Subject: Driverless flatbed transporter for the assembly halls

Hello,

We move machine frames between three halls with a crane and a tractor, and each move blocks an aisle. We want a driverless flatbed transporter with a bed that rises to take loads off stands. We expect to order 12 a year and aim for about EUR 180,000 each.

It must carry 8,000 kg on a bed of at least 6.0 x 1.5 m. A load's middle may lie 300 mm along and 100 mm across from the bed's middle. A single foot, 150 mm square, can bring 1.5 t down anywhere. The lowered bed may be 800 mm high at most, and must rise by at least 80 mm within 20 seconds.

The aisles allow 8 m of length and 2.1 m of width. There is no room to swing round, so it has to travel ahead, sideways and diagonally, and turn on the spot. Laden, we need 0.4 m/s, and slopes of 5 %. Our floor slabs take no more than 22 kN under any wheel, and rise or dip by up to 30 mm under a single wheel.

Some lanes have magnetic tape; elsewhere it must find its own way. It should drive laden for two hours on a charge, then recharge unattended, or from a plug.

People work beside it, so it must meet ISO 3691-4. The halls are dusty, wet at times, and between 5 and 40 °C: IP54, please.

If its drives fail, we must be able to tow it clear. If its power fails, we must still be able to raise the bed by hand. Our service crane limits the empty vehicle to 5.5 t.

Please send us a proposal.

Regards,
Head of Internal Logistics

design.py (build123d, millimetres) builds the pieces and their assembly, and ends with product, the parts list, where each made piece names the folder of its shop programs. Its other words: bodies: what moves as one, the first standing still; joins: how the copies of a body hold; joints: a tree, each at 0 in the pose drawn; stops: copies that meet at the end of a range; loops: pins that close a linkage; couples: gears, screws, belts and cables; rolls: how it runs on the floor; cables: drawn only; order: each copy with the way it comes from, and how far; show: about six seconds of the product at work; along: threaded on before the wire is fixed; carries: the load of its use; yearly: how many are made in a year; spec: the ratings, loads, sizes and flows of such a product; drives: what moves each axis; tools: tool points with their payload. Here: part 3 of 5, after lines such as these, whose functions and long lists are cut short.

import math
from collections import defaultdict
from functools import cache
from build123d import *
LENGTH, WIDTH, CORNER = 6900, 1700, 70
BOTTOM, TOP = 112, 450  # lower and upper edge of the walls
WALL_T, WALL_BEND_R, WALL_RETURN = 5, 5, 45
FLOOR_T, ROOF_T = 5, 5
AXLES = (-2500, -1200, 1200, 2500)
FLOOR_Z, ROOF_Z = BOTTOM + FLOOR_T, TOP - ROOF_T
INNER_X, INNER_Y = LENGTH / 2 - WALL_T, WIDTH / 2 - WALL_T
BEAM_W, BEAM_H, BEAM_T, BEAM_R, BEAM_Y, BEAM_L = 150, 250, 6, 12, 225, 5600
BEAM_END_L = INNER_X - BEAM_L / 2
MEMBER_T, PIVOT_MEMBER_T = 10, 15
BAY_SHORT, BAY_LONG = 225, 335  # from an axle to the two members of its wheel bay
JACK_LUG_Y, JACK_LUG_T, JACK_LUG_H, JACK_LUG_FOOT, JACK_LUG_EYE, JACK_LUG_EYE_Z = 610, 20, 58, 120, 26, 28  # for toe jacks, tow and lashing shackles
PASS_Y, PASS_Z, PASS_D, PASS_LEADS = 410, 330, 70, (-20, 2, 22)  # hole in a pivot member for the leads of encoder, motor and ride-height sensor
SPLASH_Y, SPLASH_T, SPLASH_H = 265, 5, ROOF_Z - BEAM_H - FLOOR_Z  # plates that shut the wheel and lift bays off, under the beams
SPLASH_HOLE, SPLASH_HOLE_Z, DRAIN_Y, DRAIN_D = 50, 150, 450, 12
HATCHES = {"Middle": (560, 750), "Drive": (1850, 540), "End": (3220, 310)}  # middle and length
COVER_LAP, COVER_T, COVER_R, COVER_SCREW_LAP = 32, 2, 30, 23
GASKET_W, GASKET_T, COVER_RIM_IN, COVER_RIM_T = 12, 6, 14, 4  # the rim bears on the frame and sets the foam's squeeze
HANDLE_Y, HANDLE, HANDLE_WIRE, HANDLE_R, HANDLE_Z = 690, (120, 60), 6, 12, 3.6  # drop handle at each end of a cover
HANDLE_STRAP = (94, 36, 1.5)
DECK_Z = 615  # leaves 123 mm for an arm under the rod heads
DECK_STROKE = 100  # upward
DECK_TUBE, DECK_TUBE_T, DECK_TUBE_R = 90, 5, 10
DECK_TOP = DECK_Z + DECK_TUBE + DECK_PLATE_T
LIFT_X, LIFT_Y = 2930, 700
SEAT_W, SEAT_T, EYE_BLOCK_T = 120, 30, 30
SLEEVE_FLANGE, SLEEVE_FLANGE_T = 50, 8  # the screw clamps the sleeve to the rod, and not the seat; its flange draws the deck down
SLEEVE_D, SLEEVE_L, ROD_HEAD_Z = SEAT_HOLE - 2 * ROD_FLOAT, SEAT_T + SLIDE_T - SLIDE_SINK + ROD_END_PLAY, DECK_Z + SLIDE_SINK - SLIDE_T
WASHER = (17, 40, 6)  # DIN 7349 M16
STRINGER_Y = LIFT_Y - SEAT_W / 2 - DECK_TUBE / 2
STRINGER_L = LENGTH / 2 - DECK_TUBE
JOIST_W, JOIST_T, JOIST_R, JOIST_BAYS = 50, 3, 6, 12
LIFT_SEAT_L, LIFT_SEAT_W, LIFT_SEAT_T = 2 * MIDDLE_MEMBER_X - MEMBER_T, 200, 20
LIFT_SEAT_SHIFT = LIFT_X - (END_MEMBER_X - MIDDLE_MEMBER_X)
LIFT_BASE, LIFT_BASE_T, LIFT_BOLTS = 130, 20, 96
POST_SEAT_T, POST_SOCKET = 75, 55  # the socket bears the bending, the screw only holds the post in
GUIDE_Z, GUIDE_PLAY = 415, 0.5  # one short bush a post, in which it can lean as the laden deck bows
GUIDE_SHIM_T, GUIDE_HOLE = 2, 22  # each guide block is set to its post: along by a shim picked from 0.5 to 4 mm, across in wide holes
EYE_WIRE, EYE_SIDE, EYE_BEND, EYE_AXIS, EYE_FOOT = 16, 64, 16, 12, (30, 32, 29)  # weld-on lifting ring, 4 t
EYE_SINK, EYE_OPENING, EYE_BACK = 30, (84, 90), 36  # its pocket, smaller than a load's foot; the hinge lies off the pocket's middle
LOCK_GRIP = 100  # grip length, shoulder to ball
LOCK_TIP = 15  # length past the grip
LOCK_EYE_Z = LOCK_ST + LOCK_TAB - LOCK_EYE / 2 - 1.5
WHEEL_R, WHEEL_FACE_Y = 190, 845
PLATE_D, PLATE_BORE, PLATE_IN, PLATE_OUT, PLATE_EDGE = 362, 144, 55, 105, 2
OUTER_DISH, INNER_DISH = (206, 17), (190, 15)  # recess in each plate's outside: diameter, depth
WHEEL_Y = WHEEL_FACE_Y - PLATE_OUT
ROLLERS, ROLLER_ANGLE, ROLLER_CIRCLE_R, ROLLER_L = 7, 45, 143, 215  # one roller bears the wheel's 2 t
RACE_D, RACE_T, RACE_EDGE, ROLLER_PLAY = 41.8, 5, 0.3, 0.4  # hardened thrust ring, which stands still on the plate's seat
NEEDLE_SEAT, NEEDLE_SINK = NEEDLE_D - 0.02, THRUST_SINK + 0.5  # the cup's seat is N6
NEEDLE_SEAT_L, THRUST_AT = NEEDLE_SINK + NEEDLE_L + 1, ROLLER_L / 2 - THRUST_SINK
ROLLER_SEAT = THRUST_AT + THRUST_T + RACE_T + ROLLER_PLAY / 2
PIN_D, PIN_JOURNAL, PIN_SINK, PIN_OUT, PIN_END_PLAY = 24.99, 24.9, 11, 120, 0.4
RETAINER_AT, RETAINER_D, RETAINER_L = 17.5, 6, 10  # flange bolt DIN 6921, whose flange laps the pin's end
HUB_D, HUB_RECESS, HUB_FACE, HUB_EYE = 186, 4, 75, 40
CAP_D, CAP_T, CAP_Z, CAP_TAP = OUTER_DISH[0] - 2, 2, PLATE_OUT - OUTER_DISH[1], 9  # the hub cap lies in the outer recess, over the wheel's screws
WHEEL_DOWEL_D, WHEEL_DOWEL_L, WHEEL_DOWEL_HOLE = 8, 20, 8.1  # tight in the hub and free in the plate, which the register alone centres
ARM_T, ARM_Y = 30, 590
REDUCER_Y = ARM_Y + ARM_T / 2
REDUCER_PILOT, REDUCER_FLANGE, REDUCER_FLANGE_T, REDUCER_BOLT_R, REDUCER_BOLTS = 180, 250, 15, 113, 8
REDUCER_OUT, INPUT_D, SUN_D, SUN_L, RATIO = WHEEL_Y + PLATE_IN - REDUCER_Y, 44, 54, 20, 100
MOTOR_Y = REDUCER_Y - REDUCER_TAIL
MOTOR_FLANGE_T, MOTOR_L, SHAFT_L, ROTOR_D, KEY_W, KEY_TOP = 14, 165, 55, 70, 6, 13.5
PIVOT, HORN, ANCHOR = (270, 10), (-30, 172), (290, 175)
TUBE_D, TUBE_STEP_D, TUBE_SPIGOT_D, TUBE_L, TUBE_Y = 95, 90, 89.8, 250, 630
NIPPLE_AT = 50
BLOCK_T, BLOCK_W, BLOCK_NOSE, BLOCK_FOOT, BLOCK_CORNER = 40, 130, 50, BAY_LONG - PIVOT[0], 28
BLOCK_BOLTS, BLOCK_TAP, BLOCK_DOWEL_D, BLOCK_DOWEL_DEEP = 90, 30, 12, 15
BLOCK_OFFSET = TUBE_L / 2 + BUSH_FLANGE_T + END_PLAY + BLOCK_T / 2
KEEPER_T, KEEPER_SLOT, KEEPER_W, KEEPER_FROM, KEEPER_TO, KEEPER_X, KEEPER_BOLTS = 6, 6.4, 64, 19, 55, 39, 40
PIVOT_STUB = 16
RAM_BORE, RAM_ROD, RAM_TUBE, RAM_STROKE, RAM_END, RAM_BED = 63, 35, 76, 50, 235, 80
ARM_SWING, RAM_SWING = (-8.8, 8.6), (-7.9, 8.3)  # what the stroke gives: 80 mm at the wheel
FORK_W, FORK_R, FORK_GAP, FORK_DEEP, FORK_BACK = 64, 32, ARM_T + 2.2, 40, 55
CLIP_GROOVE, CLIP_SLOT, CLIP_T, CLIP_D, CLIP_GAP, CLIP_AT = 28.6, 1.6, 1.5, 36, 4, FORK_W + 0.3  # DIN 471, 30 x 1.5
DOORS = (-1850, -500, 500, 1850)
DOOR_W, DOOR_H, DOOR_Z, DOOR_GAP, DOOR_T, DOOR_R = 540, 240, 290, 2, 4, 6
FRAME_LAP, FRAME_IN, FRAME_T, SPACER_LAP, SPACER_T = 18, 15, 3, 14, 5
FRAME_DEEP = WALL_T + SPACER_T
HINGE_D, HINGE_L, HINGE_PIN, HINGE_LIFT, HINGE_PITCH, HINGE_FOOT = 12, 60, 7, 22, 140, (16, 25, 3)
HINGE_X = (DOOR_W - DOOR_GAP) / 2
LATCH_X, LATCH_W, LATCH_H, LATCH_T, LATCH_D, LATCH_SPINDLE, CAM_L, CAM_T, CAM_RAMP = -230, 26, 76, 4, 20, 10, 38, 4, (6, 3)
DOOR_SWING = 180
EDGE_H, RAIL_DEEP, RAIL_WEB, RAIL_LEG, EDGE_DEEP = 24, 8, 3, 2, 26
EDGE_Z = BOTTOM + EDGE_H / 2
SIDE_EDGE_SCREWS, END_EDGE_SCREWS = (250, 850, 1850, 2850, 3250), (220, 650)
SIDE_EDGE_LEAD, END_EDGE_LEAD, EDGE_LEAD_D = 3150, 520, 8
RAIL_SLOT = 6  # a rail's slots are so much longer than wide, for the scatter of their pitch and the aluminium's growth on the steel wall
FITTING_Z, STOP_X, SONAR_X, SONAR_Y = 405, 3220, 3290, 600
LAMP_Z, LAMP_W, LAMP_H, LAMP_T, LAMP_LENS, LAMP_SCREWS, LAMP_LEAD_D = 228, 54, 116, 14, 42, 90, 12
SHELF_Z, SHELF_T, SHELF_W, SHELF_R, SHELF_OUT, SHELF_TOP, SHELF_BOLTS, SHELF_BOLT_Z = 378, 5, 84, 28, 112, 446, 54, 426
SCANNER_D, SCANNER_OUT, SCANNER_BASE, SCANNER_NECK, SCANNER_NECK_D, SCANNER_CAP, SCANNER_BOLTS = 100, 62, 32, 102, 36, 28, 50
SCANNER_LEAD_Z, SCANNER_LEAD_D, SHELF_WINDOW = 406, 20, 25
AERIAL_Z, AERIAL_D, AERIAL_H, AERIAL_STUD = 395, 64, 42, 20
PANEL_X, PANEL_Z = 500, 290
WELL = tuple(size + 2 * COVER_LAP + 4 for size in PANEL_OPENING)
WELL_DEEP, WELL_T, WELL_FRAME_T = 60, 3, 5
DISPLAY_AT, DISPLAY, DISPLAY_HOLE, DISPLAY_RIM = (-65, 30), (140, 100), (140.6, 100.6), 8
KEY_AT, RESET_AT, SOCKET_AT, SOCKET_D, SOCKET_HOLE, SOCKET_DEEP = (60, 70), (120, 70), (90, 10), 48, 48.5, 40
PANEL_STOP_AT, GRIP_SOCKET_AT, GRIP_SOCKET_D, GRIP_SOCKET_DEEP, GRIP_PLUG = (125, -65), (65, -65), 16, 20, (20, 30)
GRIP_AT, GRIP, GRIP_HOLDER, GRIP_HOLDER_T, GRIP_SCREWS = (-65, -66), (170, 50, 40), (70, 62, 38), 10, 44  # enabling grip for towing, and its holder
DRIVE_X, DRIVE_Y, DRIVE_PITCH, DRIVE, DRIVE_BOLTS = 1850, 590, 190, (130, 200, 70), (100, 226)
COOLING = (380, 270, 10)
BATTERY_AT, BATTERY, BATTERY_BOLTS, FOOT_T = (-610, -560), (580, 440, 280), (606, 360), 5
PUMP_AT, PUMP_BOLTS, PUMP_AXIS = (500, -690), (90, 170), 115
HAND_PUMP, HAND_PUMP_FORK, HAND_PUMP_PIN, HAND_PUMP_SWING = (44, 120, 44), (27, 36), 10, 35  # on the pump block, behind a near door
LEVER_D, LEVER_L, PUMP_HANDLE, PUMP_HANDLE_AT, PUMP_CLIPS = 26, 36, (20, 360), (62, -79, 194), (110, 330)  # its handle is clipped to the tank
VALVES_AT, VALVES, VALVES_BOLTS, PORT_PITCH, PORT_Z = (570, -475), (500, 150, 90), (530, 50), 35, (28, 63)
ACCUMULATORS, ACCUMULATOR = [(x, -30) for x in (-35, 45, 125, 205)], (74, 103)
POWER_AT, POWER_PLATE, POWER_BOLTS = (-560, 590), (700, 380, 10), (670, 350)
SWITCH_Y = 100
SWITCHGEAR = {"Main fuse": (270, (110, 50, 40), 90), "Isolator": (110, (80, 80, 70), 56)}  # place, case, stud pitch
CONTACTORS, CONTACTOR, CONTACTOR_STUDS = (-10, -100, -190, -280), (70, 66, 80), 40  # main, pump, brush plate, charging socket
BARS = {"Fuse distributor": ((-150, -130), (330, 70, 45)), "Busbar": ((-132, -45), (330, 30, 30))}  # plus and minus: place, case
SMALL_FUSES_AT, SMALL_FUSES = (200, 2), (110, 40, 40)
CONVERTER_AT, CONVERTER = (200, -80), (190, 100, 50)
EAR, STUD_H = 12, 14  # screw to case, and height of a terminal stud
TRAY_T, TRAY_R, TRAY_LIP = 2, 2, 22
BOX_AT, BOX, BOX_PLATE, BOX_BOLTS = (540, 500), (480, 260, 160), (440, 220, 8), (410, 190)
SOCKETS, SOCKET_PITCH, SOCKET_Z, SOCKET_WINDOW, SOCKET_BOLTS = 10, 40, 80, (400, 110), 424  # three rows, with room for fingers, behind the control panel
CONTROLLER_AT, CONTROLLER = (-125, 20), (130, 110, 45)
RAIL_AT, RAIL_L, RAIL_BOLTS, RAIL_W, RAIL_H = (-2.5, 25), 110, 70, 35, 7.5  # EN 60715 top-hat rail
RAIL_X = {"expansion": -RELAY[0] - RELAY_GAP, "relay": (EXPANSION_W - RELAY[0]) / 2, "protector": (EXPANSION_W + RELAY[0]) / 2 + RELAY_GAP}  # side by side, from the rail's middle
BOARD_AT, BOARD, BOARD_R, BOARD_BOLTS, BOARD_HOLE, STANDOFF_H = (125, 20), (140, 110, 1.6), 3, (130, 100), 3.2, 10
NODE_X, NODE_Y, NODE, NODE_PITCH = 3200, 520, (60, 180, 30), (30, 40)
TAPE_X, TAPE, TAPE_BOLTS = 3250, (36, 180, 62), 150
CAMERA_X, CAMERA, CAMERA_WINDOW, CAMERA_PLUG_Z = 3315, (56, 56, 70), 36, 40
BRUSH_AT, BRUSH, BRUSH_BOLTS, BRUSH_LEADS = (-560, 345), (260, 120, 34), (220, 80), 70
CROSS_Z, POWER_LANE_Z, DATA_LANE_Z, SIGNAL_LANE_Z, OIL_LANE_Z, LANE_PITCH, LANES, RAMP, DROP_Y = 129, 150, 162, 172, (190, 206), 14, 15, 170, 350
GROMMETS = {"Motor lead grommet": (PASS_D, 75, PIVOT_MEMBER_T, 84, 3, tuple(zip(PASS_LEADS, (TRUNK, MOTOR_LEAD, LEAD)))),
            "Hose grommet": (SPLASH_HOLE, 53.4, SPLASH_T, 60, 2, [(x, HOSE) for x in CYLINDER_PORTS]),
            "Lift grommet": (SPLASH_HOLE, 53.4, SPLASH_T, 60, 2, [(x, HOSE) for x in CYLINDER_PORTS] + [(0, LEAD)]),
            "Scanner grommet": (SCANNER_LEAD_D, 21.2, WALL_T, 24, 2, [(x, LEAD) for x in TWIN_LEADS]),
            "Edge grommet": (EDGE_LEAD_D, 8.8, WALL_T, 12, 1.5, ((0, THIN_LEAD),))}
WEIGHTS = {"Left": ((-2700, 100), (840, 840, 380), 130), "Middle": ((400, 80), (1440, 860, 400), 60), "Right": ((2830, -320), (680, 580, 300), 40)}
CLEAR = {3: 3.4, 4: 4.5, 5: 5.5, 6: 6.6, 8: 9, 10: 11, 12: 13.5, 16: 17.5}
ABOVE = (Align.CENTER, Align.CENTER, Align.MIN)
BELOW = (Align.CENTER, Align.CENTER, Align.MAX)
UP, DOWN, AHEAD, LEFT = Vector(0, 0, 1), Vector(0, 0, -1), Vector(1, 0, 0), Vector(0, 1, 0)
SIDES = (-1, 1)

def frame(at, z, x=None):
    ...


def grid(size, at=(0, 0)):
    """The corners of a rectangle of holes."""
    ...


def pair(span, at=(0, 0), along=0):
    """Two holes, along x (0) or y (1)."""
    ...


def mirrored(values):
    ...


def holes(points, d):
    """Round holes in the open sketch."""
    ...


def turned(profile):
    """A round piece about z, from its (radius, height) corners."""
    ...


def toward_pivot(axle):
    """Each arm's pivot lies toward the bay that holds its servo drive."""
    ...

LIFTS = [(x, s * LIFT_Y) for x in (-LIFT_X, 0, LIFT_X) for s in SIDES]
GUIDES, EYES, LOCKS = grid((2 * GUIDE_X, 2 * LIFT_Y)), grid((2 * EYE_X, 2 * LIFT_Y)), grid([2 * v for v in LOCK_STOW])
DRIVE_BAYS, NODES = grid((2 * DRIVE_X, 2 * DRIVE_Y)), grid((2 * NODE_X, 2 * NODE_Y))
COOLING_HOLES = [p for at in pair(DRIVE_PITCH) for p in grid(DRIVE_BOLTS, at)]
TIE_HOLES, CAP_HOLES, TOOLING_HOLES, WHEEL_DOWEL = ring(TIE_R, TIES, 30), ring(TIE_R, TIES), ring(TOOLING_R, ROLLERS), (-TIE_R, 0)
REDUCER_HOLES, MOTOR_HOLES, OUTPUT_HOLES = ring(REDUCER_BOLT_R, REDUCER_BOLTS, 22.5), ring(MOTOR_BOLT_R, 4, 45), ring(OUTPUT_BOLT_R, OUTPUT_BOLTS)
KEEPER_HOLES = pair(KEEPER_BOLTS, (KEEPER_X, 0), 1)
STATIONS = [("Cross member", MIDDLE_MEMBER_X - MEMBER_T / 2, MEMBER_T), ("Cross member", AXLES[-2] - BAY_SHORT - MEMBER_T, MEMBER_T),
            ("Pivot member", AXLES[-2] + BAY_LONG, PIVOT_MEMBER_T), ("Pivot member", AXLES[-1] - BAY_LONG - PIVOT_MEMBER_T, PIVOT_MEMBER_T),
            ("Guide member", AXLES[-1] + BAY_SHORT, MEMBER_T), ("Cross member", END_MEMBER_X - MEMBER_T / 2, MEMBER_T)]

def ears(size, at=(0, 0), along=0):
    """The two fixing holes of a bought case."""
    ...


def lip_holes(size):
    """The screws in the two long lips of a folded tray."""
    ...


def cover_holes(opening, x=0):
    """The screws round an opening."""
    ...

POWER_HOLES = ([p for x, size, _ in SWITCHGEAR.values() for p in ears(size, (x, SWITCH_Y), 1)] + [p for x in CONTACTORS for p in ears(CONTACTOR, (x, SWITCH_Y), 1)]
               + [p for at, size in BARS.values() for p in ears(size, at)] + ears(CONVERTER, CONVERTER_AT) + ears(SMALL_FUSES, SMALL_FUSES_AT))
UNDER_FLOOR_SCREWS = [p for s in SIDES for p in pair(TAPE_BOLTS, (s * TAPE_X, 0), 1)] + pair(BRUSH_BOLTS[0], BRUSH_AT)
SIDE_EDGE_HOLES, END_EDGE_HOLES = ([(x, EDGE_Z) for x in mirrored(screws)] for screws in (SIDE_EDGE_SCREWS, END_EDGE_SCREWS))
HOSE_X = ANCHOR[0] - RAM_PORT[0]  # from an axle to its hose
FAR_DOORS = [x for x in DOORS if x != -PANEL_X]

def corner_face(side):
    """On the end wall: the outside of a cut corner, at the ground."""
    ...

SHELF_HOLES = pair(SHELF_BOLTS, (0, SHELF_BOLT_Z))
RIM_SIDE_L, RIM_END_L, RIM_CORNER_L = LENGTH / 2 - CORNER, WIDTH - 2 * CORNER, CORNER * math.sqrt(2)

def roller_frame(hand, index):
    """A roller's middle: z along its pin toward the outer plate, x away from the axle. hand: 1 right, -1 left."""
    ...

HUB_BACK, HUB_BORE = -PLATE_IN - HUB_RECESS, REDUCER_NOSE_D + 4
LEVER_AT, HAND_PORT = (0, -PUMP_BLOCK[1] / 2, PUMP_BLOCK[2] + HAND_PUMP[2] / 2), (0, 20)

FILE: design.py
@cache
def make_grip_holder():
    with BuildPart() as holder:
        Box(*GRIP_HOLDER, align=ABOVE)
        with BuildSketch(Plane.YZ):
            with Locations((0, GRIP_HOLDER_T + GRIP[2] / 2)):
                SlotOverall(*GRIP[1:])
        extrude(amount=GRIP_HOLDER[0] / 2, both=True, mode=Mode.SUBTRACT)
        with Locations(*pair(GRIP_SCREWS)):
            Cylinder(5 / 2, GRIP_HOLDER_T - 1, align=ABOVE, mode=Mode.SUBTRACT)
    return holder.part


@cache
def make_enabling_grip():
    with BuildPart() as grip:
        with BuildSketch(Plane.YZ):
            with Locations((0, GRIP_HOLDER_T + GRIP[2] / 2)):
                SlotOverall(*GRIP[1:])
        extrude(amount=GRIP[0] / 2, both=True)
        fillet(grip.edges().filter_by(Plane.YZ), 10)
        with BuildSketch(Plane.XY.offset(GRIP_HOLDER_T + GRIP[2])):
            SlotOverall(GRIP[0] / 2, GRIP[1] / 3)  # trigger
        extrude(amount=3, both=True)
    return grip.part


@cache
def make_display():
    with BuildPart() as display:
        Box(DISPLAY[0] + 2 * DISPLAY_RIM, DISPLAY[1] + 2 * DISPLAY_RIM, 6, align=ABOVE)
        fillet(display.edges().filter_by(Axis.Z), 5)
        Box(*DISPLAY, 32, align=BELOW)
        with Locations((0, 0, 6)):
            Box(DISPLAY[0] - 14, DISPLAY[1] - 14, 1, align=BELOW, mode=Mode.SUBTRACT)
    return display.part


@cache
def make_display_clamp():
    with BuildPart() as clamp:
        with BuildSketch(Plane.XY.offset(-COVER_T)):
            RectangleRounded(DISPLAY[0] + 2 * DISPLAY_RIM, DISPLAY[1] + 2 * DISPLAY_RIM, 5)
            Rectangle(*DISPLAY, mode=Mode.SUBTRACT)
        extrude(amount=-8)
    return clamp.part


@cache
def make_lamp_housing():
    with BuildPart() as lamp:
        with BuildSketch():
            RectangleRounded(LAMP_W, LAMP_H, 8)
        extrude(amount=LAMP_T)
        fillet(lamp.edges().group_by(Axis.Z)[-1], 3)
        with Locations(*pair(LAMP_SCREWS, along=1)):
            Cylinder(5 / 2, 9, align=ABOVE, mode=Mode.SUBTRACT)
        Cylinder(LAMP_LEAD_D / 2 - 1, WALL_T + 6, align=BELOW)
    return lamp.part


@cache
def make_lamp_lens():
    with BuildPart() as lens:
        Cylinder(LAMP_LENS / 2, 10, align=ABOVE)
        fillet(lens.edges().group_by(Axis.Z)[-1], 8)
    return lens.part


@cache
def make_scanner_base():
    with BuildPart() as base:
        Cylinder(SCANNER_D / 2, SCANNER_BASE, align=ABOVE)
        fillet(base.edges().group_by(Axis.Z)[-1], 5)
        with Locations(*pair(SCANNER_BOLTS)):
            Cylinder(5 / 2, 10, align=ABOVE, mode=Mode.SUBTRACT)
    return base.part


@cache
def make_scanner_window():
    r, top = SCANNER_NECK_D / 2, SCANNER_BASE + SCANNER_NECK
    return turned([(0, SCANNER_BASE), (r + 6, SCANNER_BASE), (r, SCANNER_BASE + 12), (r, top - 20), (r + 12, top), (0, top)])


@cache
def make_scanner_cap():
    with BuildPart() as cap:
        with Locations((0, 0, SCANNER_BASE + SCANNER_NECK)):
            Cylinder(SCANNER_D / 2, SCANNER_CAP, align=ABOVE)
        fillet(cap.edges().group_by(Axis.Z)[-1], 14)
    return cap.part


@cache
def make_edge_rail(length, screws, lead):
    with BuildPart() as rail:
        Box(length, EDGE_H, RAIL_DEEP, align=ABOVE)
        with Locations((0, 0, RAIL_WEB)):
            Box(length, EDGE_H - 2 * RAIL_LEG, RAIL_DEEP, align=ABOVE, mode=Mode.SUBTRACT)
        with BuildSketch():
            with Locations(*[(x, 0) for x in mirrored(screws)]):
                SlotCenterToCenter(RAIL_SLOT, CLEAR[5])
            with Locations((lead, 0)):
                SlotCenterToCenter(RAIL_SLOT, GROMMETS["Edge grommet"][3] + 1)
        extrude(amount=RAIL_WEB, mode=Mode.SUBTRACT)
    return rail.part


@cache
def make_edge_rubber(length):
    with BuildPart() as rubber:
        with BuildSketch(Plane.YZ) as section:
            with Locations((0, (RAIL_DEEP + EDGE_DEEP) / 2)):
                Rectangle(EDGE_H, EDGE_DEEP - RAIL_DEEP)
            fillet(section.vertices().group_by(Axis.Y)[-1], 10)
            with Locations((0, RAIL_DEEP - 1)):
                Rectangle(EDGE_H - 2 * RAIL_LEG, 2)
            holes([(0, (RAIL_DEEP + EDGE_DEEP) / 2)], 11)  # switching chamber
        extrude(amount=length / 2, both=True)
    return rubber.part


@cache
def make_hinge_half(side):
    """Weld-on hinge along y; the lower half (-1) carries the pin."""
    with BuildPart() as half:
        with Locations(frame((0, 0, 0), LEFT * side)):
            Cylinder(HINGE_D / 2, HINGE_L / 2, align=ABOVE)
        fillet(half.edges().filter_by(GeomType.CIRCLE).sort_by(lambda e: side * e.center().Y)[-1], HINGE_D / 3)
        with Locations((-side * (DOOR_GAP + HINGE_FOOT[0]) / 2, side * (HINGE_FOOT[1] / 2 + 0.5), -HINGE_D / 2)):
            Box(*HINGE_FOOT, align=ABOVE)  # welding foot
        with Locations(frame((0, 0, 0), LEFT)):
            if side < 0:
                Cylinder(HINGE_PIN / 2, HINGE_LIFT, align=ABOVE)
            else:
                Cylinder(HINGE_PIN / 2 + 0.1, HINGE_LIFT + 1, align=ABOVE, mode=Mode.SUBTRACT)
    return half.part


@cache
def make_handle_strap():
    with BuildPart() as strap:
        with BuildSketch(Plane.YZ):
            with Locations((0, HANDLE_Z)):
                Circle(HANDLE_WIRE / 2 + HANDLE_STRAP[2])
            Rectangle(*HANDLE_STRAP[1:], align=(Align.CENTER, Align.MAX), mode=Mode.SUBTRACT)
            Rectangle(*HANDLE_STRAP[1:], align=(Align.CENTER, Align.MIN))
            holes([(0, HANDLE_Z)], HANDLE_WIRE + 0.2)
        extrude(amount=HANDLE_STRAP[0] / 2, both=True)
    return strap.part


@cache
def make_handle_bail():
    with BuildSketch(Plane.XY.offset(HANDLE_Z)) as loop:
        RectangleRounded(*HANDLE, HANDLE_R, align=(Align.CENTER, Align.MIN))
    with BuildPart() as bail:
        with BuildSketch(Plane.YZ):
            with Locations((0, HANDLE_Z)):
                Circle(HANDLE_WIRE / 2)
        sweep(path=loop.sketch.wire())
    return bail.part


LATCH_GRIP = FRAME_DEEP + FRAME_T + 0.1


@cache
def make_latch_body():
    with BuildPart() as body:
        with BuildSketch():
            SlotOverall(LATCH_H, LATCH_W, rotation=90)
        extrude(amount=LATCH_T)
        chamfer(body.edges().group_by(Axis.Z)[-1], 1)
        Cylinder(LATCH_D / 2, LATCH_GRIP - 0.1, align=BELOW)
        Hole(LATCH_SPINDLE / 2 + 0.05)
    return body.part


@cache
def make_latch_cam():
    with BuildPart() as cam:
        with BuildSketch(Plane.XY.offset(-LATCH_GRIP)):
            SlotCenterPoint(((9 - CAM_L) / 2, 0), (0, 0), 18)
        extrude(amount=-CAM_T)
        face = cam.faces().sort_by(Axis.Z)[-1]
        chamfer(face.edges(), *CAM_RAMP, reference=face)  # draws the door onto its seal
        with Locations((0, 0, LATCH_T)):
            Cylinder(LATCH_SPINDLE / 2, LATCH_T + LATCH_GRIP + CAM_T, align=BELOW)
            Box(2, 7, 5, align=BELOW, mode=Mode.SUBTRACT)  # keyway
    return cam.part


@cache
def make_test_weight(which):
    _, size, radius = WEIGHTS[which]
    with BuildPart() as weight:
        with BuildSketch():
            RectangleRounded(size[0], size[1], radius)
        extrude(amount=size[2])
        fillet(weight.edges().group_by(Axis.Z)[-1], 15)
        with Locations((0, 0, size[2])):
            Box(200, 140, 90, align=BELOW, mode=Mode.SUBTRACT)
        with Locations((0, 0, size[2] - 25)):
            Cylinder(16, 160, rotation=(90, 0, 0))  # lifting bar
    return weight.part


# ---------------------------------------------------------------- where each copy stands, what holds it, and the order of assembly

PLACES, BODIES = defaultdict(list), defaultdict(list, chassis=[])
JOINS, JOINTS, LOOPS, COUPLES, DRIVES, STOPS, CABLES, ORDER, WHEELS, MODULES = ([] for _ in range(10))
LIFT_OUT = UP * 600  # clear of the hatches


def put(piece, place, body="chassis"):
    PLACES[piece].append(place)
    BODIES[body].append(f"{piece}-{len(PLACES[piece])}")
    return BODIES[body][-1]


def nearest(piece, point):
    """The copy whose origin lies nearest."""
    away = [(place.position - point).length for place in PLACES[piece]]
    return f"{piece}-{away.index(min(away)) + 1}"


def spot(place, *point):
    return (place * Pos(*point)).position


def normal(place):
    return place.z_axis.direction


def step(steps, copies, *moves):
    """The moves lead from the copies' place outward."""
    entry = {"put": [copies] if isinstance(copies, str) else list(copies)}
    if len(moves) == 1:
        entry.update({"from": moves[0].normalized(), "travel": moves[0].length})
    elif moves:
        entry["path"] = list(moves)
    steps.append(entry)
    return copies


def group(steps, name, inner, *moves):
    steps.append({"group": name, "steps": inner})
    step(steps, "@" + name, *moves)


def join(how, one, *others):
    JOINS.extend([other, one, how] if how == "weld" else [one, other, how] for other in others)


def screws(steps, size, place, points, *moves, body="chassis", z=0):
    """Screws whose heads bear at height z of a place. They come in along their axis, by the first move, which is a length."""
    copies = [put(size, place * Pos(*at, z), body) for at in points]
    first, *rest = moves or (LIFT_OUT.length,)
    return step(steps, copies, normal(place) * first, *rest)


def grommet(piece, panel, place):
    """It is slit, laid round its leads and squeezed into its hole."""
    join("press", step(ORDER, put(piece, place), normal(place) * 25), panel)


def joint(name, kind, on, at, axis, **more):
    JOINTS.append({"name": name, "type": kind, "on": on, "moves": name, "at": at, "axis": axis, **more})
    return name


def on_floor(at, turn=0, z=0):
    return Pos(*at, FLOOR_Z + z) * Rot(0, 0, turn)


WALLS = {s: frame((0, s * INNER_Y, 0), LEFT * s, AHEAD * -s) for s in SIDES}
ENDS = {e: frame((e * INNER_X, 0, 0), AHEAD * e, LEFT * e) for e in SIDES}
DOOR_PLACES = [(s, WALLS[s] * Pos(x, DOOR_Z, WALL_T)) for s, doors in ((-1, DOORS), (1, FAR_DOORS)) for x in doors]

WALL_COPIES = {("Side", -1): "Near wall-1", ("Side", 1): "Far wall-1", ("End", -1): "End wall-1", ("End", 1): "End wall-2"}
HINGES = pair(HINGE_PITCH, (HINGE_X, 0), 1)
PANEL_WELL = WALLS[1] * Pos(-PANEL_X, PANEL_Z)


def under_beam(x, side, way):
    """A splash plate's place; its own x runs the given way."""
    return frame((x, math.copysign(SPLASH_Y, side), 0), LEFT * -way, AHEAD * way) * Pos(0, 0, -SPLASH_T / 2)


def lift_bay(x):
    """The middle of the bay in which a lift cylinder stands."""
    return x and x - math.copysign(LIFT_SEAT_SHIFT, x)


def weld_well(steps, wall):
    """The recess of the control panel, behind the far wall."""
    middle = PANEL_WELL * Pos(0, 0, -WELL_DEEP / 2)
    sides = step(steps, [put("Well side", middle * frame((s * WELL[0] / 2, 0, 0), AHEAD * s, LEFT)) for s in SIDES], LEFT * -80)
    sills = step(steps, [put("Well sill", middle * frame((0, s * WELL[1] / 2, 0), LEFT * s, AHEAD)) for s in SIDES], LEFT * -80)
    back = step(steps, put("Well frame", PANEL_WELL * Pos(0, 0, -WELL_DEEP - WELL_FRAME_T)), LEFT * -80)
    for plate in (wall, back):
        join("weld", plate, *sides, *sills)
    for sill in sills:
        join("weld", sill, *sides)


def weld_chassis():
    """MAG fillet welds throughout, unbroken round the wheel and lift bays. Nothing is machined on the welded frame, which is painted as one."""
    floor = step(ORDER, put("Floor", Pos(0, 0, BOTTOM)))
    outer = AXLES[-1]
    members = {(e, k): put(piece, frame((e * x, 0, 0), AHEAD * e, LEFT * e)) for e in SIDES for k, (piece, x, _) in enumerate(STATIONS)}
    join("weld", floor, *step(ORDER, list(members.values()), LIFT_OUT))
    small = []
    for x, y in LIFTS:
        e = 1 if x >= 0 else -1
        small.append(put("End lift seat", on_floor((x - e * LIFT_SEAT_SHIFT, y), 90 - 90 * e)) if x else put("Middle lift seat", on_floor((x, y))))
        join("weld", small[-1], *((members[e, 4], members[e, 5]) if x else (members[-1, 0], members[1, 0])))
    for x in AXLES:
        p = toward_pivot(x)
        lugs = [put("Anchor lug", frame((x + p * ANCHOR[0], s * ARM_Y, WHEEL_R + ANCHOR[1]), LEFT * -p, AHEAD * p) * Pos(0, 0, -ARM_T / 2)) for s in SIDES]
        join("weld", members[1 if x > 0 else -1, 3 if abs(x) == outer else 2], *step(ORDER, lugs, AHEAD * -p * 40, LIFT_OUT))
    lugs = [put("Jacking lug", frame((*at, BOTTOM), -LEFT, AHEAD) * Pos(0, 0, -JACK_LUG_T / 2)) for at in grid((2 * lift_bay(LIFT_X), 2 * JACK_LUG_Y))]
    join("weld", floor, *step(ORDER, lugs, DOWN * 50))
    splash = []
    for x in AXLES:
        for s in SIDES:
            e, outboard = 1 if x > 0 else -1, abs(x) == outer
            splash.append(put("Wheel bay plate", under_beam(x, s, toward_pivot(x))))
            join("weld", splash[-1], *[members[e, k] for k in ((3, 4) if outboard else (1, 2))])
    for x, y in LIFTS:
        e = 1 if x >= 0 else -1
        splash.append(put("Lift bay plate", under_beam(lift_bay(x), y, e)))
        join("weld", splash[-1], *((members[e, 4], members[e, 5]) if x else (members[-1, 0], members[1, 0])))
    step(ORDER, small + splash, LIFT_OUT)
    join("weld", floor, *splash)
    beams = {s: put("Main beam", Pos(0, s * BEAM_Y, ROOF_Z - BEAM_H / 2)) for s in SIDES}
    tails = {(e, s): put("Beam end", Pos(e * (BEAM_L + BEAM_END_L) / 2, s * BEAM_Y, ROOF_Z - BEAM_H / 2)) for e in SIDES for s in SIDES}
    step(ORDER, beams.values(), LIFT_OUT)
    step(ORDER, tails.values(), LIFT_OUT)
    for beam in beams.values():
        join("weld", beam, *[copy for (_, k), copy in members.items() if k < 5])
    for plate, (x, y) in zip(splash, [(x, s) for x in AXLES for s in SIDES] + LIFTS):
        s = 1 if y > 0 else -1
        join("weld", tails[1 if x > 0 else -1, s] if abs(x) == LIFT_X else beams[s], plate)
    for (e, s), tail in tails.items():
        join("weld", tail, beams[s], members[e, 5])
    walls = {}
    for s, piece in ((-1, "Near wall"), (1, "Far wall")):
        steps, out = [], LEFT * s
        walls[s] = step(steps, put(piece, WALLS[s]))
        doors = [place for side, place in DOOR_PLACES if side == s]
        spacers = step(steps, [put("Door spacer", place * Pos(0, 0, -FRAME_DEEP)) for place in doors], out * -50)
        join("weld", walls[s], *spacers)
        for spacer, rim in zip(spacers, step(steps, [put("Door frame", place * Pos(0, 0, -FRAME_DEEP - FRAME_T)) for place in doors], out * -50)):
            join("weld", spacer, rim)
        join("weld", walls[s], *step(steps, [put("Hinge pin half", place * Pos(*at, HINGE_D / 2)) for place in doors for at in HINGES], out * 50))
        if s > 0:
            weld_well(steps, walls[s])
        group(ORDER, piece.lower(), steps, out * 200)
        join("weld", walls[s], floor, *members.values())
    for e in SIDES:
        walls[2 * e] = step(ORDER, put("End wall", ENDS[e]), AHEAD * e * 300)
        join("weld", walls[2 * e], floor, walls[-1], walls[1], tails[e, -1], tails[e, 1])
    # The top plate takes the thrust of the suspension cylinders and the guides out of the members
    join("weld", step(ORDER, put("Top plate", Pos(0, 0, ROOF_Z)), LIFT_OUT), *walls.values(), *beams.values(), *tails.values(), *members.values())


def hang_doors():
    for k, (s, place) in enumerate(DOOR_PLACES, 1):
        out, door, latch, steps = LEFT * s, f"door {k}", f"latch {k}", []
        join("glue", step(ORDER, put("Door seal", place * Pos(0, 0, -FRAME_DEEP)), out * 60), f"Door frame-{k}")
        leaf = step(steps, put("Door", place * Pos(0, 0, -DOOR_T), door))
        join("weld", leaf, *step(steps, [put("Hinge socket half", place * Pos(*at, HINGE_D / 2), door) for at in HINGES], out * 50))
        lock = place * Pos(LATCH_X, 0, 0)
        barrel = step(steps, put("Latch body", lock, door), out * 50)
        step(steps, put("Latch nut", lock * Pos(0, 0, -DOOR_T - 4), door), out * -50)
        pivot = spot(place, HINGE_X, 0, HINGE_D / 2)
        group(ORDER, door, steps, UP * (HINGE_LIFT + 3), out * 100)
        ORDER[-1]["turn"] = {"at": pivot, "axis": UP, "angle": 90}
        cam = step(ORDER, put("Latch cam", lock, latch), out * -90, LIFT_OUT)
        joint(door, "hinge", "chassis", pivot, UP, range=[0, DOOR_SWING], after={latch: 90}, holds_by="hand")
        joint(latch, "hinge", door, lock.position, out, range=[0, 90], holds_by=[cam, barrel])


def fit_lift():
    """Guide blocks and the six lift cylinders. The deck is tried on while the wheel bays are empty, and each block is shimmed and tightened where its post slides freely."""
    for x, y in GUIDES:
        inward = AHEAD * -math.copysign(1, x)
        place, steps = frame((x, y, GUIDE_Z), UP, inward), []
        back = place * frame((BLOCK_FOOT, 0, 0), AHEAD, LEFT)
        body = step(steps, put("Guide block", place))
        join("press", step(steps, put("Guide bush", place * Pos(0, 0, BLOCK_T / 2)), UP * 60), body)
        step(ORDER, put("Guide shim", back), inward * -20, LIFT_OUT)
        group(ORDER, body.lower(), steps, inward * -20, LIFT_OUT)
        screws(ORDER, "Heavy washer", back, pair(BLOCK_BOLTS), 60, -LIFT_OUT, z=GUIDE_SHIM_T + MEMBER_T)
        screws(ORDER, "Screw M16x45", back, pair(BLOCK_BOLTS), 60, -LIFT_OUT, z=GUIDE_SHIM_T + MEMBER_T + WASHER[2])
    for at in LOCKS:
        place, laid_down = Pos(*at, TOP) * Rot(0, 0, 90), Pos(0, 0, LOCK_EYE_Z) * Rot(90, 0, 0) * Pos(0, 0, -LOCK_EYE_Z)
        pin, _ = step(ORDER, [put("Locking pin", place), put("Locking pin ring", place * laid_down)], UP * (LOCK_GRIP + LOCK_TIP + 2))
        join("rests", pin, "Top plate-1")
    for at in LIFTS:
        place = on_floor(at, 0 if at[1] > 0 else 180, LIFT_SEAT_T)
        step(ORDER, [put("Lift barrel", place), put("Lift rod", place, "deck")], LIFT_OUT)
        screws(ORDER, "Screw M12x35", place, grid((LIFT_BOLTS, LIFT_BOLTS)), z=LIFT_BASE_T)


def build_wheel(name, hand, place):
    """Plates on the hub, then each roller is laid in from the rim and its pin slid home by hand from the inner side. All screws are set with thread locker."""
    steps, out, side = [], normal(place), "Right" if hand > 0 else "Left"
    back = place * Rot(180, 0, 0)
    hub = step(steps, put("Hub", place, name))
    for face, z, piece in ((place, PLATE_IN, "outer"), (back, -HUB_BACK, "inner")):
        join("press", step(steps, put("Dowel 8x20", face * Pos(*WHEEL_DOWEL, z - WHEEL_DOWEL_L / 2), name), normal(face) * 60), hub)
        step(steps, put(f"{side} {piece} plate", face, name), normal(face) * 100)
    screws(steps, "Screw M10x160", back, TIE_HOLES, 200, body=name, z=PLATE_OUT - INNER_DISH[1])
    treads = []
    for index in range(ROLLERS):
        at, roller, inner = place * roller_frame(hand, index), f"{name} roller {index + 1}", []
        core = step(inner, put("Roller core", at, roller))
        tread = step(inner, put("Roller tread", at, roller), normal(at) * 300)
        join("overmould", tread, core)
        for end in (at, at * Rot(180, 0, 0)):
            way, race = normal(end) * 50, end * Pos(0, 0, ROLLER_SEAT - RACE_T / 2)
            join("press", step(inner, put("Roller bearing", end * Pos(0, 0, ROLLER_L / 2 - NEEDLE_SINK), roller), way), core)
            step(inner, put("Thrust bearing", end * Pos(0, 0, THRUST_AT), roller), way)
            sealed = []
            washer = step(sealed, put("Thrust ring", race, name))
            step(sealed, put("Thrust seal", race, name), way)
            group(inner, washer.lower(), sealed, way)
        group(steps, roller, inner, at.x_axis.direction * 120)
        inside = at * Rot(180, 0, 0)
        step(steps, put("Roller pin", inside, name), normal(inside) * 300)
        screws(steps, "Retaining bolt", inside, [(0, -hand * RETAINER_AT)], 60, body=name, z=PIN_OUT)
        joint(roller, "hinge", name, at.position, normal(at))
        treads.append(tread)
    group(ORDER, name, steps, out * 400)
    screws(ORDER, "Screw M12x40", place, OUTPUT_HOLES, 200, body=name, z=HUB_FACE)
    step(ORDER, put("Hub cap", place * Pos(0, 0, CAP_Z), name), out * 200)
    screws(ORDER, "Button screw M5x8", place, CAP_HOLES, 200, body=name, z=CAP_Z + CAP_T)
    WHEELS.append([name, *treads])


def fit_wheel_module(x, s):
    """Arm and cylinder go in from below, as one; reducer and motor go in and come out through the arch. All screws are set with thread locker."""
    k = len(MODULES) + 1
    fwd, out = AHEAD * toward_pivot(x), LEFT * s
    arm, wheel, rotor, barrel, rod = (f"{part} {k}" for part in ("arm", "wheel", "rotor", "cylinder", "suspension"))

    def site(at, y):
        return Vector(x, 0, WHEEL_R + at[1]) + fwd * at[0] + out * y

    def pin(steps, at, body, pin_moves, clip_moves):
        place = frame(site(at, ARM_Y + FORK_W / 2), out)
        shaft = step(steps, put("Cylinder pin", place, body), *pin_moves)
        join("snap", step(steps, put("Circlip", place * Pos(0, 0, -CLIP_AT - (CLIP_SLOT + CLIP_T) / 2), body), *clip_moves), shaft)

    def bearing(steps, at, body, seat, *way_in):
        place = frame(site(at, ARM_Y), fwd.cross(UP))
        join("press", step(steps, put("Spherical bearing", place, body), normal(place) * 50, *way_in), seat)

    steps = []
    plate = step(steps, put("Swing arm", frame(site((0, 0), ARM_Y), fwd.cross(UP), fwd) * Pos(0, 0, -ARM_T / 2), arm))
    tube = step(steps, put("Pivot tube", frame(site(PIVOT, TUBE_Y), out, DOWN), arm), out * 200)
    join("weld", tube, plate)  # MAG, double bevel, back-gouged to full penetration and capped with 10 mm fillets; the tube is bored afterwards
    bearing(steps, HORN, arm, plate)
    bearing(ORDER, ANCHOR, "chassis", nearest("Anchor lug", site(ANCHOR, ARM_Y)), fwd * -100, -LIFT_OUT)
    step(steps, put("Grease nipple", frame(site(PIVOT, TUBE_Y + NIPPLE_AT) + DOWN * TUBE_D / 2, DOWN), arm), DOWN * 40)
    for t in SIDES:
        join("press", step(steps, put("Flanged bush", frame(site(PIVOT, TUBE_Y + t * TUBE_L / 2), out * t), arm), out * t * 80), tube)
    inboard = TUBE_Y - BLOCK_OFFSET - BLOCK_T / 2
    step(steps, put("Pivot pin", frame(site(PIVOT, inboard - PIVOT_STUB), out, fwd)), out * -400)
    seats = [frame(site(PIVOT, TUBE_Y + t * BLOCK_OFFSET), out, fwd) for t in SIDES]
    blocks = [step(steps, put("Pivot block", seat), out * t * 100) for t, seat in zip(SIDES, seats)]
    keeper = frame(site(PIVOT, inboard), -out, fwd)
    step(steps, put("Keeper plate", keeper), fwd * 80)
    screws(steps, "Screw M8x20", keeper, KEEPER_HOLES, 60, z=KEEPER_T)

    push = (site(HORN, ARM_Y) - site(ANCHOR, ARM_Y)).normalized()
    ram = frame(site(ANCHOR, ARM_Y), push.cross(UP).cross(push), push)
    cylinder = step(steps, [put("Suspension barrel", ram, barrel), put("Suspension rod", ram, rod)], UP * 150)
    pin(steps, HORN, rod, [out * 250], [out * -300])
    group(ORDER, f"module {k}", steps, -LIFT_OUT)
    for seat, body in zip(seats, blocks):
        back = seat * frame((BLOCK_FOOT, 0, 0), AHEAD, LEFT)
        to_hatch = out * (WHEEL_Y - PLATE_OUT - abs(seat.position.Y))
        join("press", step(ORDER, put("Dowel 12x30", back * Pos(0, 0, -BLOCK_DOWEL_DEEP)), fwd * 120, to_hatch, LIFT_OUT), body)
        screws(ORDER, "Screw M16x40", back, pair(BLOCK_BOLTS), 120, to_hatch, LIFT_OUT, z=PIVOT_MEMBER_T)
    pin(ORDER, ANCHOR, barrel, [out * 80, fwd * -ANCHOR[0], out * 300], [out * -60, fwd * -140, -LIFT_OUT])

    steps = []
    gear, motor = (frame(site((0, 0), y), out, UP.cross(out)) for y in (REDUCER_Y, MOTOR_Y))
    _, output, sun = step(steps, [put("Reducer housing", gear, arm), put("Reducer output", frame(gear.position, out, DOWN), wheel), put("Reducer input", gear, rotor)])
    stator, shaft, *_ = step(steps, [put("Motor stator", motor, arm), put("Motor rotor", motor, rotor), put("Motor brake", motor, arm), put("Motor encoder", motor, arm)], out * -200)
    screws(steps, "Screw M8x30", motor * Rot(180, 0, 0), MOTOR_HOLES, 280, body=arm, z=MOTOR_FLANGE_T)
    group(ORDER, f"drive unit {k}", steps, out * 600)
    screws(ORDER, "Screw M10x40", gear, REDUCER_HOLES, 300, body=arm, z=REDUCER_FLANGE_T)
    build_wheel(wheel, 1 if x * s > 0 else -1, frame(site((0, 0), WHEEL_Y), out, DOWN))

    joint(arm, "hinge", "chassis", site(PIVOT, ARM_Y), UP.cross(fwd), range=ARM_SWING)
    joint(barrel, "hinge", "chassis", ram.position, UP.cross(fwd), range=RAM_SWING)
    joint(rod, "slide", barrel, site(HORN, ARM_Y), push, range=[-RAM_STROKE / 2, RAM_STROKE / 2])
    LOOPS.append({"between": [rod, arm], "at": site(HORN, ARM_Y), "axis": LEFT})
    joint(wheel, "hinge", arm, site((0, 0), WHEEL_Y), LEFT)
    joint(rotor, "hinge", arm, motor.position, LEFT)
    COUPLES.append({"follows": rotor, "drive": wheel, "ratio": RATIO, "between": [sun, output], "unit": True})
    DRIVES.append({"joint": wheel, "by": [stator, shaft], "rated": 408, "peak": 1020, "speed": 180, "brake": True})  # 4.8 N m x 100 x 0.85 at 3,000 rpm; the controller holds the vehicle to 0.5 m/s
    DRIVES.append({"joint": rod, "by": cylinder, "rated": 37000, "peak": 49000, "speed": 10, "brake": True})  # 63 bore at 120 and 160 bar; its own seat valve moves and holds it
    MODULES.append((x, s, site, ram, arm, barrel))


def nut_fitting(steps, piece, nut, height, place, panel, *way_in):
    """A fitting that goes through a panel from the front, with its nut from behind."""
    out = normal(place)
    step(steps, put(piece, place), out * 120)
    step(steps, put(nut, place * Pos(0, 0, -panel - height)), out * -90, *way_in)


def push_button(steps, piece, place, panel, *way_in):
    nut_fitting(steps, piece, f"{piece} nut", 5, place, panel, *way_in)
    step(steps, put(f"{piece} contacts", place), normal(place) * -90, *way_in)


def fit_walls():
    """Stop buttons, sensors, lamps, scanners and contact edges."""
    for s, wall in WALLS.items():
        face = wall * Pos(0, 0, WALL_T)
        for e in SIDES:
            push_button(ORDER, "Stop button", face * Pos(e * STOP_X, FITTING_Z), WALL_T, LIFT_OUT)
            nut_fitting(ORDER, "Ultrasonic sensor", "Ultrasonic sensor nut", 5, face * Pos(e * SONAR_X, FITTING_Z), WALL_T, LIFT_OUT)
    for e, wall in ENDS.items():
        for side in SIDES:
            corner = wall * corner_face(side)
            out = normal(corner)
            nut_fitting(ORDER, "Ultrasonic sensor", "Ultrasonic sensor nut", 5, wall * Pos(side * SONAR_Y, FITTING_Z, WALL_T), WALL_T, AHEAD * -e * 40, LIFT_OUT)
            lamp = corner * Pos(0, LAMP_Z)
            step(ORDER, [put("Lamp housing", lamp), put("Lamp lens", lamp * Pos(0, -LAMP_H / 8, LAMP_T))], out * 100)
            screws(ORDER, "Screw M5x12", lamp * Rot(180, 0, 0), pair(LAMP_SCREWS, along=1), 120, LIFT_OUT, z=WALL_T)
            if side < 0:
                nut_fitting(ORDER, "Aerial", "Aerial nut", 5, corner * Pos(0, AERIAL_Z), WALL_T, LIFT_OUT)
                continue
            grommet("Scanner grommet", WALL_COPIES["End", e], corner * Pos(0, SCANNER_LEAD_Z, -WALL_T / 2))
            shelf = corner * frame((0, SHELF_Z, 0), LEFT, -AHEAD)
            step(ORDER, put("Scanner shelf", shelf), out * 100)
            screws(ORDER, "Screw M5x10", corner, SHELF_HOLES, 200, z=SHELF_T)
            step(ORDER, [put(f"Scanner {part}", shelf * Pos(0, SCANNER_OUT, SHELF_T)) for part in ("base", "window", "cap")], out * 200)
            screws(ORDER, "Screw M5x12", shelf * Pos(0, SCANNER_OUT) * Rot(180, 0, 0), pair(SCANNER_BOLTS), 300)
    for kind, walls, points, lead in (("Side", WALLS, SIDE_EDGE_SCREWS, SIDE_EDGE_LEAD), ("End", ENDS, END_EDGE_SCREWS, END_EDGE_LEAD)):
        for side, wall in walls.items():
            place = wall * Pos(0, EDGE_Z, WALL_T)
            grommet("Edge grommet", WALL_COPIES[kind, side], place * Pos(lead, 0, -WALL_T / 2))
            step(ORDER, put(f"{kind} edge rail", place), normal(place) * 150)
            screws(ORDER, "Button screw M5x8", place, [(x, 0) for x in mirrored(points)], 150, z=RAIL_WEB)
            step(ORDER, put(f"{kind} edge rubber", place), normal(place) * 150)


PANEL_FACE = PANEL_WELL * Pos(0, 0, COVER_RIM_T + COVER_T - WELL_DEEP)
POWER_PLACE = on_floor(POWER_AT, z=POWER_PLATE[2])
BOX_FOOT = on_floor(BOX_AT, 180)
BOX_PLACE = BOX_FOOT * Pos(0, 0, TRAY_T + BOX_PLATE[2])
SOCKET_PLACE = BOX_FOOT * frame((0, -BOX[1] / 2, SOCKET_Z), -LEFT, -AHEAD)
BOARD_PLACE = BOX_PLACE * Pos(*BOARD_AT, STANDOFF_H)


def line_cover(opening, face):
    """A cover with its spot-welded rim and its self-adhesive gasket; face is its outside."""
    steps, back = [], normal(face) * -40
    sheet = step(steps, put(f"{opening} cover", face * Pos(0, 0, -COVER_T)))
    join("weld", sheet, step(steps, put(f"{opening} rim", face * Pos(0, 0, -COVER_T - COVER_RIM_T)), back))
    join("glue", step(steps, put(f"{opening} gasket", face * Pos(0, 0, -COVER_T - GASKET_T)), back), sheet)
    return steps


def fit_panel():
    face = PANEL_FACE
    steps = line_cover("Panel", face)
    step(steps, put("Display", face * Pos(*DISPLAY_AT)), LEFT * 120)
    step(steps, put("Display clamp", face * Pos(*DISPLAY_AT)), LEFT * -80)
    push_button(steps, "Key switch", face * Pos(*KEY_AT), COVER_T)
    push_button(steps, "Reset button", face * Pos(*RESET_AT), COVER_T)
    push_button(steps, "Stop button", face * Pos(*PANEL_STOP_AT), COVER_T)
    nut_fitting(steps, "Grip socket", "Grip socket nut", 5, face * Pos(*GRIP_SOCKET_AT), COVER_T)
    step(steps, [put(piece, face * Pos(*GRIP_AT)) for piece in ("Grip holder", "Enabling grip")], LEFT * 120)
    screws(steps, "Screw M5x10", face * Pos(*GRIP_AT) * Rot(180, 0, 0), pair(GRIP_SCREWS), 80, z=COVER_T)
    nut_fitting(steps, "Charging socket", "Charging socket nut", 8, face * Pos(*SOCKET_AT), COVER_T)
    group(ORDER, "control panel", steps, LEFT * 250)
    screws(ORDER, "Button screw M5x12", face, cover_holes("Panel"), 150)


def screw_down(steps, piece, place, points, size="Screw M5x10"):
    step(steps, put(piece, place), LIFT_OUT)
    screws(steps, size, place, points, z=FOOT_T)


def bolt_down(piece, at, pattern, *with_it):
    place = on_floor(at)
    step(ORDER, [put(piece, place), *with_it], LIFT_OUT)
    screws(ORDER, "Screw M8x20", place, grid(pattern), z=FOOT_T)
    step(ORDER, [put("Lock nut", place * Pos(*p, -FLOOR_T) * Rot(180, 0, 0)) for p in grid(pattern)], DOWN * 120)


def fit_equipment():
    for x, y in DRIVE_BAYS:
        step(ORDER, put("Cooling plate", on_floor((x, y))), LIFT_OUT)
        step(ORDER, [put("Servo drive", on_floor(at, 0 if y > 0 else 180, COOLING[2])) for at in pair(DRIVE_PITCH, (x, y))], LIFT_OUT)
        screws(ORDER, "Screw M5x20", on_floor((x, y)), COOLING_HOLES, z=COOLING[2] + FOOT_T)
    for x, s, site, *_ in MODULES:
        hole = site((BAY_LONG + PIVOT_MEMBER_T / 2, PASS_Z - WHEEL_R), PASS_Y)
        grommet("Motor lead grommet", nearest("Pivot member", hole), frame(hole, AHEAD * toward_pivot(x), LEFT * s))
        grommet("Hose grommet", nearest("Wheel bay plate", site((0, 0), SPLASH_Y)), frame(site((HOSE_X, SPLASH_HOLE_Z - WHEEL_R), SPLASH_Y), LEFT * s, AHEAD))
    for x, y in LIFTS:
        hole = Vector(x or LIFT_SEAT_SHIFT, math.copysign(SPLASH_Y, y), SPLASH_HOLE_Z)
        grommet("Lift grommet", nearest("Lift bay plate", hole), frame(hole, LEFT * math.copysign(1, y), AHEAD))
    for at in NODES:
        screw_down(ORDER, "Corner node", on_floor(at, 0 if at[1] > 0 else 180), ears(NODE))
    # What hangs under the floor, and the camera, are bedded on sealant, which is not drawn
    step(ORDER, [put("Tape sensor", Pos(*at, BOTTOM)) for at in pair(2 * TAPE_X)], DOWN * 150)
    step(ORDER, put("Brush plate", Pos(*BRUSH_AT, BOTTOM)), DOWN * 150)
    screws(ORDER, "Screw M6x16", on_floor((0, 0)), UNDER_FLOOR_SCREWS)
    screw_down(ORDER, "Camera", on_floor((CAMERA_X, 0)), ears(CAMERA))

    lever, handle = (on_floor(PUMP_AT) * place for place in (frame(LEVER_AT, -LEFT, AHEAD) * Rot(HAND_PUMP_SWING / 2, 0, 0), frame(PUMP_HANDLE_AT, AHEAD)))
    bolt_down("Power unit", PUMP_AT, PUMP_BOLTS, put("Pump lever", lever, "hand pump"), put("Pump handle", handle))
    join("snap", "Pump handle-1", "Power unit-1")
    joint("hand pump", "hinge", "chassis", lever.position, -AHEAD, range=[0, HAND_PUMP_SWING], holds_by="hand")
    bolt_down("Valve block", VALVES_AT, VALVES_BOLTS)
    step(ORDER, [put("Accumulator", on_floor(VALVES_AT) * Pos(*at, VALVES[2])) for at in ACCUMULATORS], LIFT_OUT)

    steps = []
    step(steps, put("Power plate", on_floor(POWER_AT)))
    gear = [*[(piece, (x, SWITCH_Y)) for piece, (x, _, _) in SWITCHGEAR.items()], *[("Contactor" if k else "Main contactor", (x, SWITCH_Y)) for k, x in enumerate(CONTACTORS)],
            *[(piece, at) for piece, (at, _) in BARS.items()], ("Fuse block", SMALL_FUSES_AT), ("Converter", CONVERTER_AT)]
    step(steps, [put(piece, POWER_PLACE * Pos(*at)) for piece, at in gear], UP * 150)
    screws(steps, "Screw M5x12", POWER_PLACE, POWER_HOLES, 150, z=FOOT_T)
    group(ORDER, "power panel", steps, LIFT_OUT)
    screws(ORDER, "Screw M5x16", POWER_PLACE, grid(POWER_BOLTS))

    steps = []
    case = step(steps, put("Control box", BOX_FOOT))
    for d, face, points in ((5, BOX_FOOT * Pos(0, 0, BOX[2]), lip_holes(BOX)), (4, SOCKET_PLACE, pair(SOCKET_BOLTS))):
        for nut in step(steps, [put(f"Clinch nut M{d}", face * Pos(*at, -TRAY_T) * Rot(180, 0, 0)) for at in points], normal(face) * -30):
            join("press", nut, case)
    step(steps, put("Control plate", BOX_FOOT * Pos(0, 0, TRAY_T)), UP * 200)
    step(steps, put("Socket panel", SOCKET_PLACE), LEFT * 80)
    screws(steps, "Screw M4x8", SOCKET_PLACE, pair(SOCKET_BOLTS), 80, z=4)
    screw_down(steps, "Vehicle controller", BOX_PLACE * Pos(*CONTROLLER_AT), ears(CONTROLLER, along=1), "Screw M5x12")
    rail = step(steps, put("Mounting rail", BOX_PLACE * Pos(*RAIL_AT)), UP * 200)
    screws(steps, "Screw M4x8", BOX_PLACE, pair(RAIL_BOLTS, RAIL_AT), 200, z=1)
    for piece, x in zip(("Contact expansion", "Safety relay", "Circuit protector"), RAIL_X.values()):
        join("snap", step(steps, put(piece, BOX_PLACE * Pos(*RAIL_AT) * Pos(x, 0)), UP * 200), rail)
    step(steps, [put("Standoff", BOX_PLACE * Pos(*at)) for at in grid(BOARD_BOLTS, BOARD_AT)], UP * 200)
    step(steps, put("IO board", BOARD_PLACE), UP * 200)
    screws(steps, "Screw M3x6", BOARD_PLACE, grid(BOARD_BOLTS), 200, z=BOARD[2])
    group(ORDER, "control box", steps, LIFT_OUT)
    screws(ORDER, "Screw M5x16", BOX_PLACE, grid(BOX_BOLTS))
    step(ORDER, put("Box lid", BOX_FOOT * Pos(0, 0, BOX[2])), LIFT_OUT)
    screws(ORDER, "Button screw M5x8", BOX_FOOT, lip_holes(BOX), z=BOX[2] + TRAY_T)
    bolt_down("Battery", BATTERY_AT, BATTERY_BOLTS)


def close_hatches():
    """The covers lift off sideways under the raised deck, once it is let down on its four locking pins: that leaves 245 mm. Only battery, power unit and panels want the deck craned off."""
    for hatch, (middle, _) in HATCHES.items():
        for e in SIDES:
            face, name = Pos(e * middle, 0, TOP + COVER_RIM_T + COVER_T), f"{hatch.lower()} cover {'ahead' if e > 0 else 'astern'}"
            steps = line_cover(hatch, face)
            for s in SIDES:
                place, handle = face * Pos(0, s * HANDLE_Y) * Rot(0, 0, 90 - 90 * s), f"handle {len(PLACES['Handle strap']) + 1}"
                strap, _ = step(steps, [put("Handle strap", place), put("Handle bail", place, handle)], UP * 50)
                join("weld", nearest(f"{hatch} cover", face.position), strap)
                joint(handle, "hinge", "chassis", spot(place, 0, 0, HANDLE_Z), AHEAD * s, range=[0, 180], holds_by="hand")
            group(ORDER, name, steps, LIFT_OUT)
            screws(ORDER, "Button screw M5x12", face, cover_holes(hatch))

def fit_deck():
    """The post seats come bored, and stand on four upright mandrels of the jig while they are welded in. The posts' cross holes look across the deck;
    all screws are set with thread locker. With the deck run up, its lifting rings hoist the whole empty vehicle."""
    steps, z = [], DECK_Z + DECK_TUBE / 2

    def weld(piece, place, *to):
        copy = step(steps, put(piece, place, "deck"), UP * 200)
        join("weld", copy, *to)
        return copy

    sides, stringers = {}, {}
    ends = {e: weld("Rim end", frame((e * (LENGTH - DECK_TUBE) / 2, 0, z), UP, LEFT * e)) for e in SIDES}
    for s in SIDES:
        for e in SIDES:
            inward = Vector(-e, -s, 0).normalized()
            corner = weld("Rim corner", frame(Vector(e * (LENGTH - CORNER) / 2, s * (WIDTH - CORNER) / 2, z) + inward * DECK_TUBE / 2, UP, inward.cross(UP)), ends[e])
            sides[e, s] = weld("Rim side", frame((e * RIM_SIDE_L / 2, s * (WIDTH - DECK_TUBE) / 2, z), UP * -e * s, AHEAD * e), corner, *[sides[-1, s]] * (e > 0) if e > 0 else ())
            stringers[e, s] = weld("Stringer", Pos(e * STRINGER_L / 2, s * STRINGER_Y, z), ends[e], *[stringers[-1, s]] if e > 0 else ())

    def quarter(x, y):
        return 1 if x >= 0 else -1, 1 if y > 0 else -1

    stations = [(k * LIFT_X / JOIST_BAYS, "Deck joist" if k % JOIST_BAYS else "Deck rib") for k in range(-JOIST_BAYS - 1, JOIST_BAYS + 2)]
    ribs = [weld(piece, frame((x, 0, z), UP, LEFT), *[stringers[quarter(x, s)] for s in SIDES]) for x, piece in stations]
    for piece, points, height in (("Rod seat", LIFTS, DECK_Z), ("Post seat", GUIDES, DECK_Z), ("Eye block", EYES, DECK_Z + DECK_TUBE - EYE_SINK - EYE_BLOCK_T)):
        for at in points:
            weld(piece, Pos(*at, height), sides[quarter(*at)], stringers[quarter(*at)])
    for k, at in enumerate(EYES, 1):  # each ring lies toward the vehicle's middle, where its chain pulls; the deck plate stops it short of upright, so it falls back
        place, name = Pos(*at, DECK_Z + DECK_TUBE - EYE_SINK) * Rot(0, 0, math.copysign(90, at[0])) * Pos(0, -EYE_BACK), f"lifting ring {k}"
        foot, _ = step(steps, [put("Lifting ring foot", place, "deck"), put("Lifting ring", place, name)], UP * 200)
        join("weld", nearest("Eye block", place.position), foot)
        joint(name, "hinge", "deck", spot(place, 0, 0, EYE_AXIS), place.x_axis.direction, range=[0, 80], holds_by="hand")
    plate = weld("Deck plate", Pos(0, 0, DECK_Z + DECK_TUBE), *sides.values(), *ends.values(), *stringers.values(), *ribs)
    step(steps, [put("Guide post", Pos(*at, DECK_Z + POST_SOCKET), "deck") for at in GUIDES], DOWN * 100)
    screws(steps, "Screw M16x45", Pos(0, 0, DECK_Z + POST_SEAT_T), GUIDES, 250, body="deck")
    for at in LIFTS:
        join("glue", step(steps, put("Slide washer", Pos(*at, ROD_HEAD_Z), "deck"), DOWN * 50), nearest("Rod seat", Vector(*at, DECK_Z)))
    group(ORDER, "deck", steps, LIFT_OUT)
    step(ORDER, [put("Rod sleeve", Pos(*at, ROD_HEAD_Z + SLEEVE_L), "deck") for at in LIFTS], UP * 250)
    screws(ORDER, "Screw M16x60", Pos(0, 0, ROD_HEAD_Z + SLEEVE_L + SLEEVE_FLANGE_T), LIFTS, 250, body="deck")
    joint("deck", "slide", "chassis", (0, 0, DECK_Z), UP, range=[0, DECK_STROKE])
    # Six cylinders of 63 bore, kept level by their stroke sensors and held by their seat valves. The middle pair alone gives the rating, at 195 bar;
    # the peak is the sum of all six at which the controller cuts off. One is named for all
    DRIVES.append({"joint": "deck", "by": ["Lift barrel-3", "Lift rod-3"], "rated": 121000, "peak": 149000, "speed": 8, "brake": True})
    for which, (at, _, _) in WEIGHTS.items():
        join("rests", step(ORDER, put(f"{which} test weight", Pos(*at, DECK_TOP), "deck"), LIFT_OUT), plate)


# ---------------------------------------------------------------- cables and hoses

RED, BLACK, ORANGE, GREEN, VIOLET, YELLOW, BLUE, GREY = (f"{colour} rubber" for colour in ("red", "black", "orange", "green", "purple", "yellow", "blue", "grey"))
BOARD_PLUGS = {"supply": (-48, -42), "bus": (-16, -42), "inputs": (24, -42), "valves": (-22, 42), "contactors": (36, 42), "safety": (-56, 26)}
TAKEN = defaultdict(list)


def cable(d, finish, *route):
    """Lays a cable along corners, each rounded to four diameters; a corner on a moving link is (body, point)."""
    bodies, points = zip(*[(c[0], Vector(c[1])) if isinstance(c, tuple) and isinstance(c[0], str) else ("chassis", Vector(c)) for c in route])
    legs = [b - a for a, b in zip(points, points[1:])]
    ways = [leg.normalized() for leg in legs]
    reach = [0, *[4 * d * math.tan(math.radians(a.get_angle(b)) / 2) for a, b in zip(ways, ways[1:])], 0]
    room = [min(1, (leg.length - 1) / max(a + b, 1)) for leg, a, b in zip(legs, reach, reach[1:])]
    through = [[bodies[0], points[0], ways[0]]]
    for k in range(1, len(legs)):
        back = reach[k] * min(room[k - 1], room[k])
        if back > 1:
            through += [[bodies[k], points[k] - ways[k - 1] * back, ways[k - 1]], [bodies[k], points[k] + ways[k] * back, ways[k]]]
    CABLES.append({"d": d, "finish": finish, "through": through + [[bodies[-1], points[-1], ways[-1]]]})


def raised(point, z):
    return Vector(point.X, point.Y, z)


def stud(place, at, height):
    return spot(place, *at, height + STUD_H)


def hop(d, finish, a, b, z=270):
    cable(d, finish, a, raised(a, z), raised(b, z), b)


def drop(terminal, z=330, x=None):
    """From a terminal on top of a unit, over to the main beam and down to the floor."""
    foot = Vector(terminal.X if x is None else x, math.copysign(DROP_Y, terminal.Y), CROSS_Z)
    return [terminal, raised(terminal, z), raised(foot, z), foot]


def inlet(socket, lead=40):
    """From a socket that faces the main beam down to the floor."""
    inward = LEFT * -math.copysign(1, socket.Y)
    return [socket, socket + inward * lead, raised(socket + inward * (lead + 110), CROSS_Z)]


def through_splash(x, side):
    """Out of a wheel or lift bay, through its grommet."""
    return [Vector(x, math.copysign(y, side), z) for y, z in ((DROP_Y, SPLASH_HOLE_Z), (BEAM_Y, SPLASH_HOLE_Z), (BEAM_Y - BEAM_W / 2, CROSS_Z))]
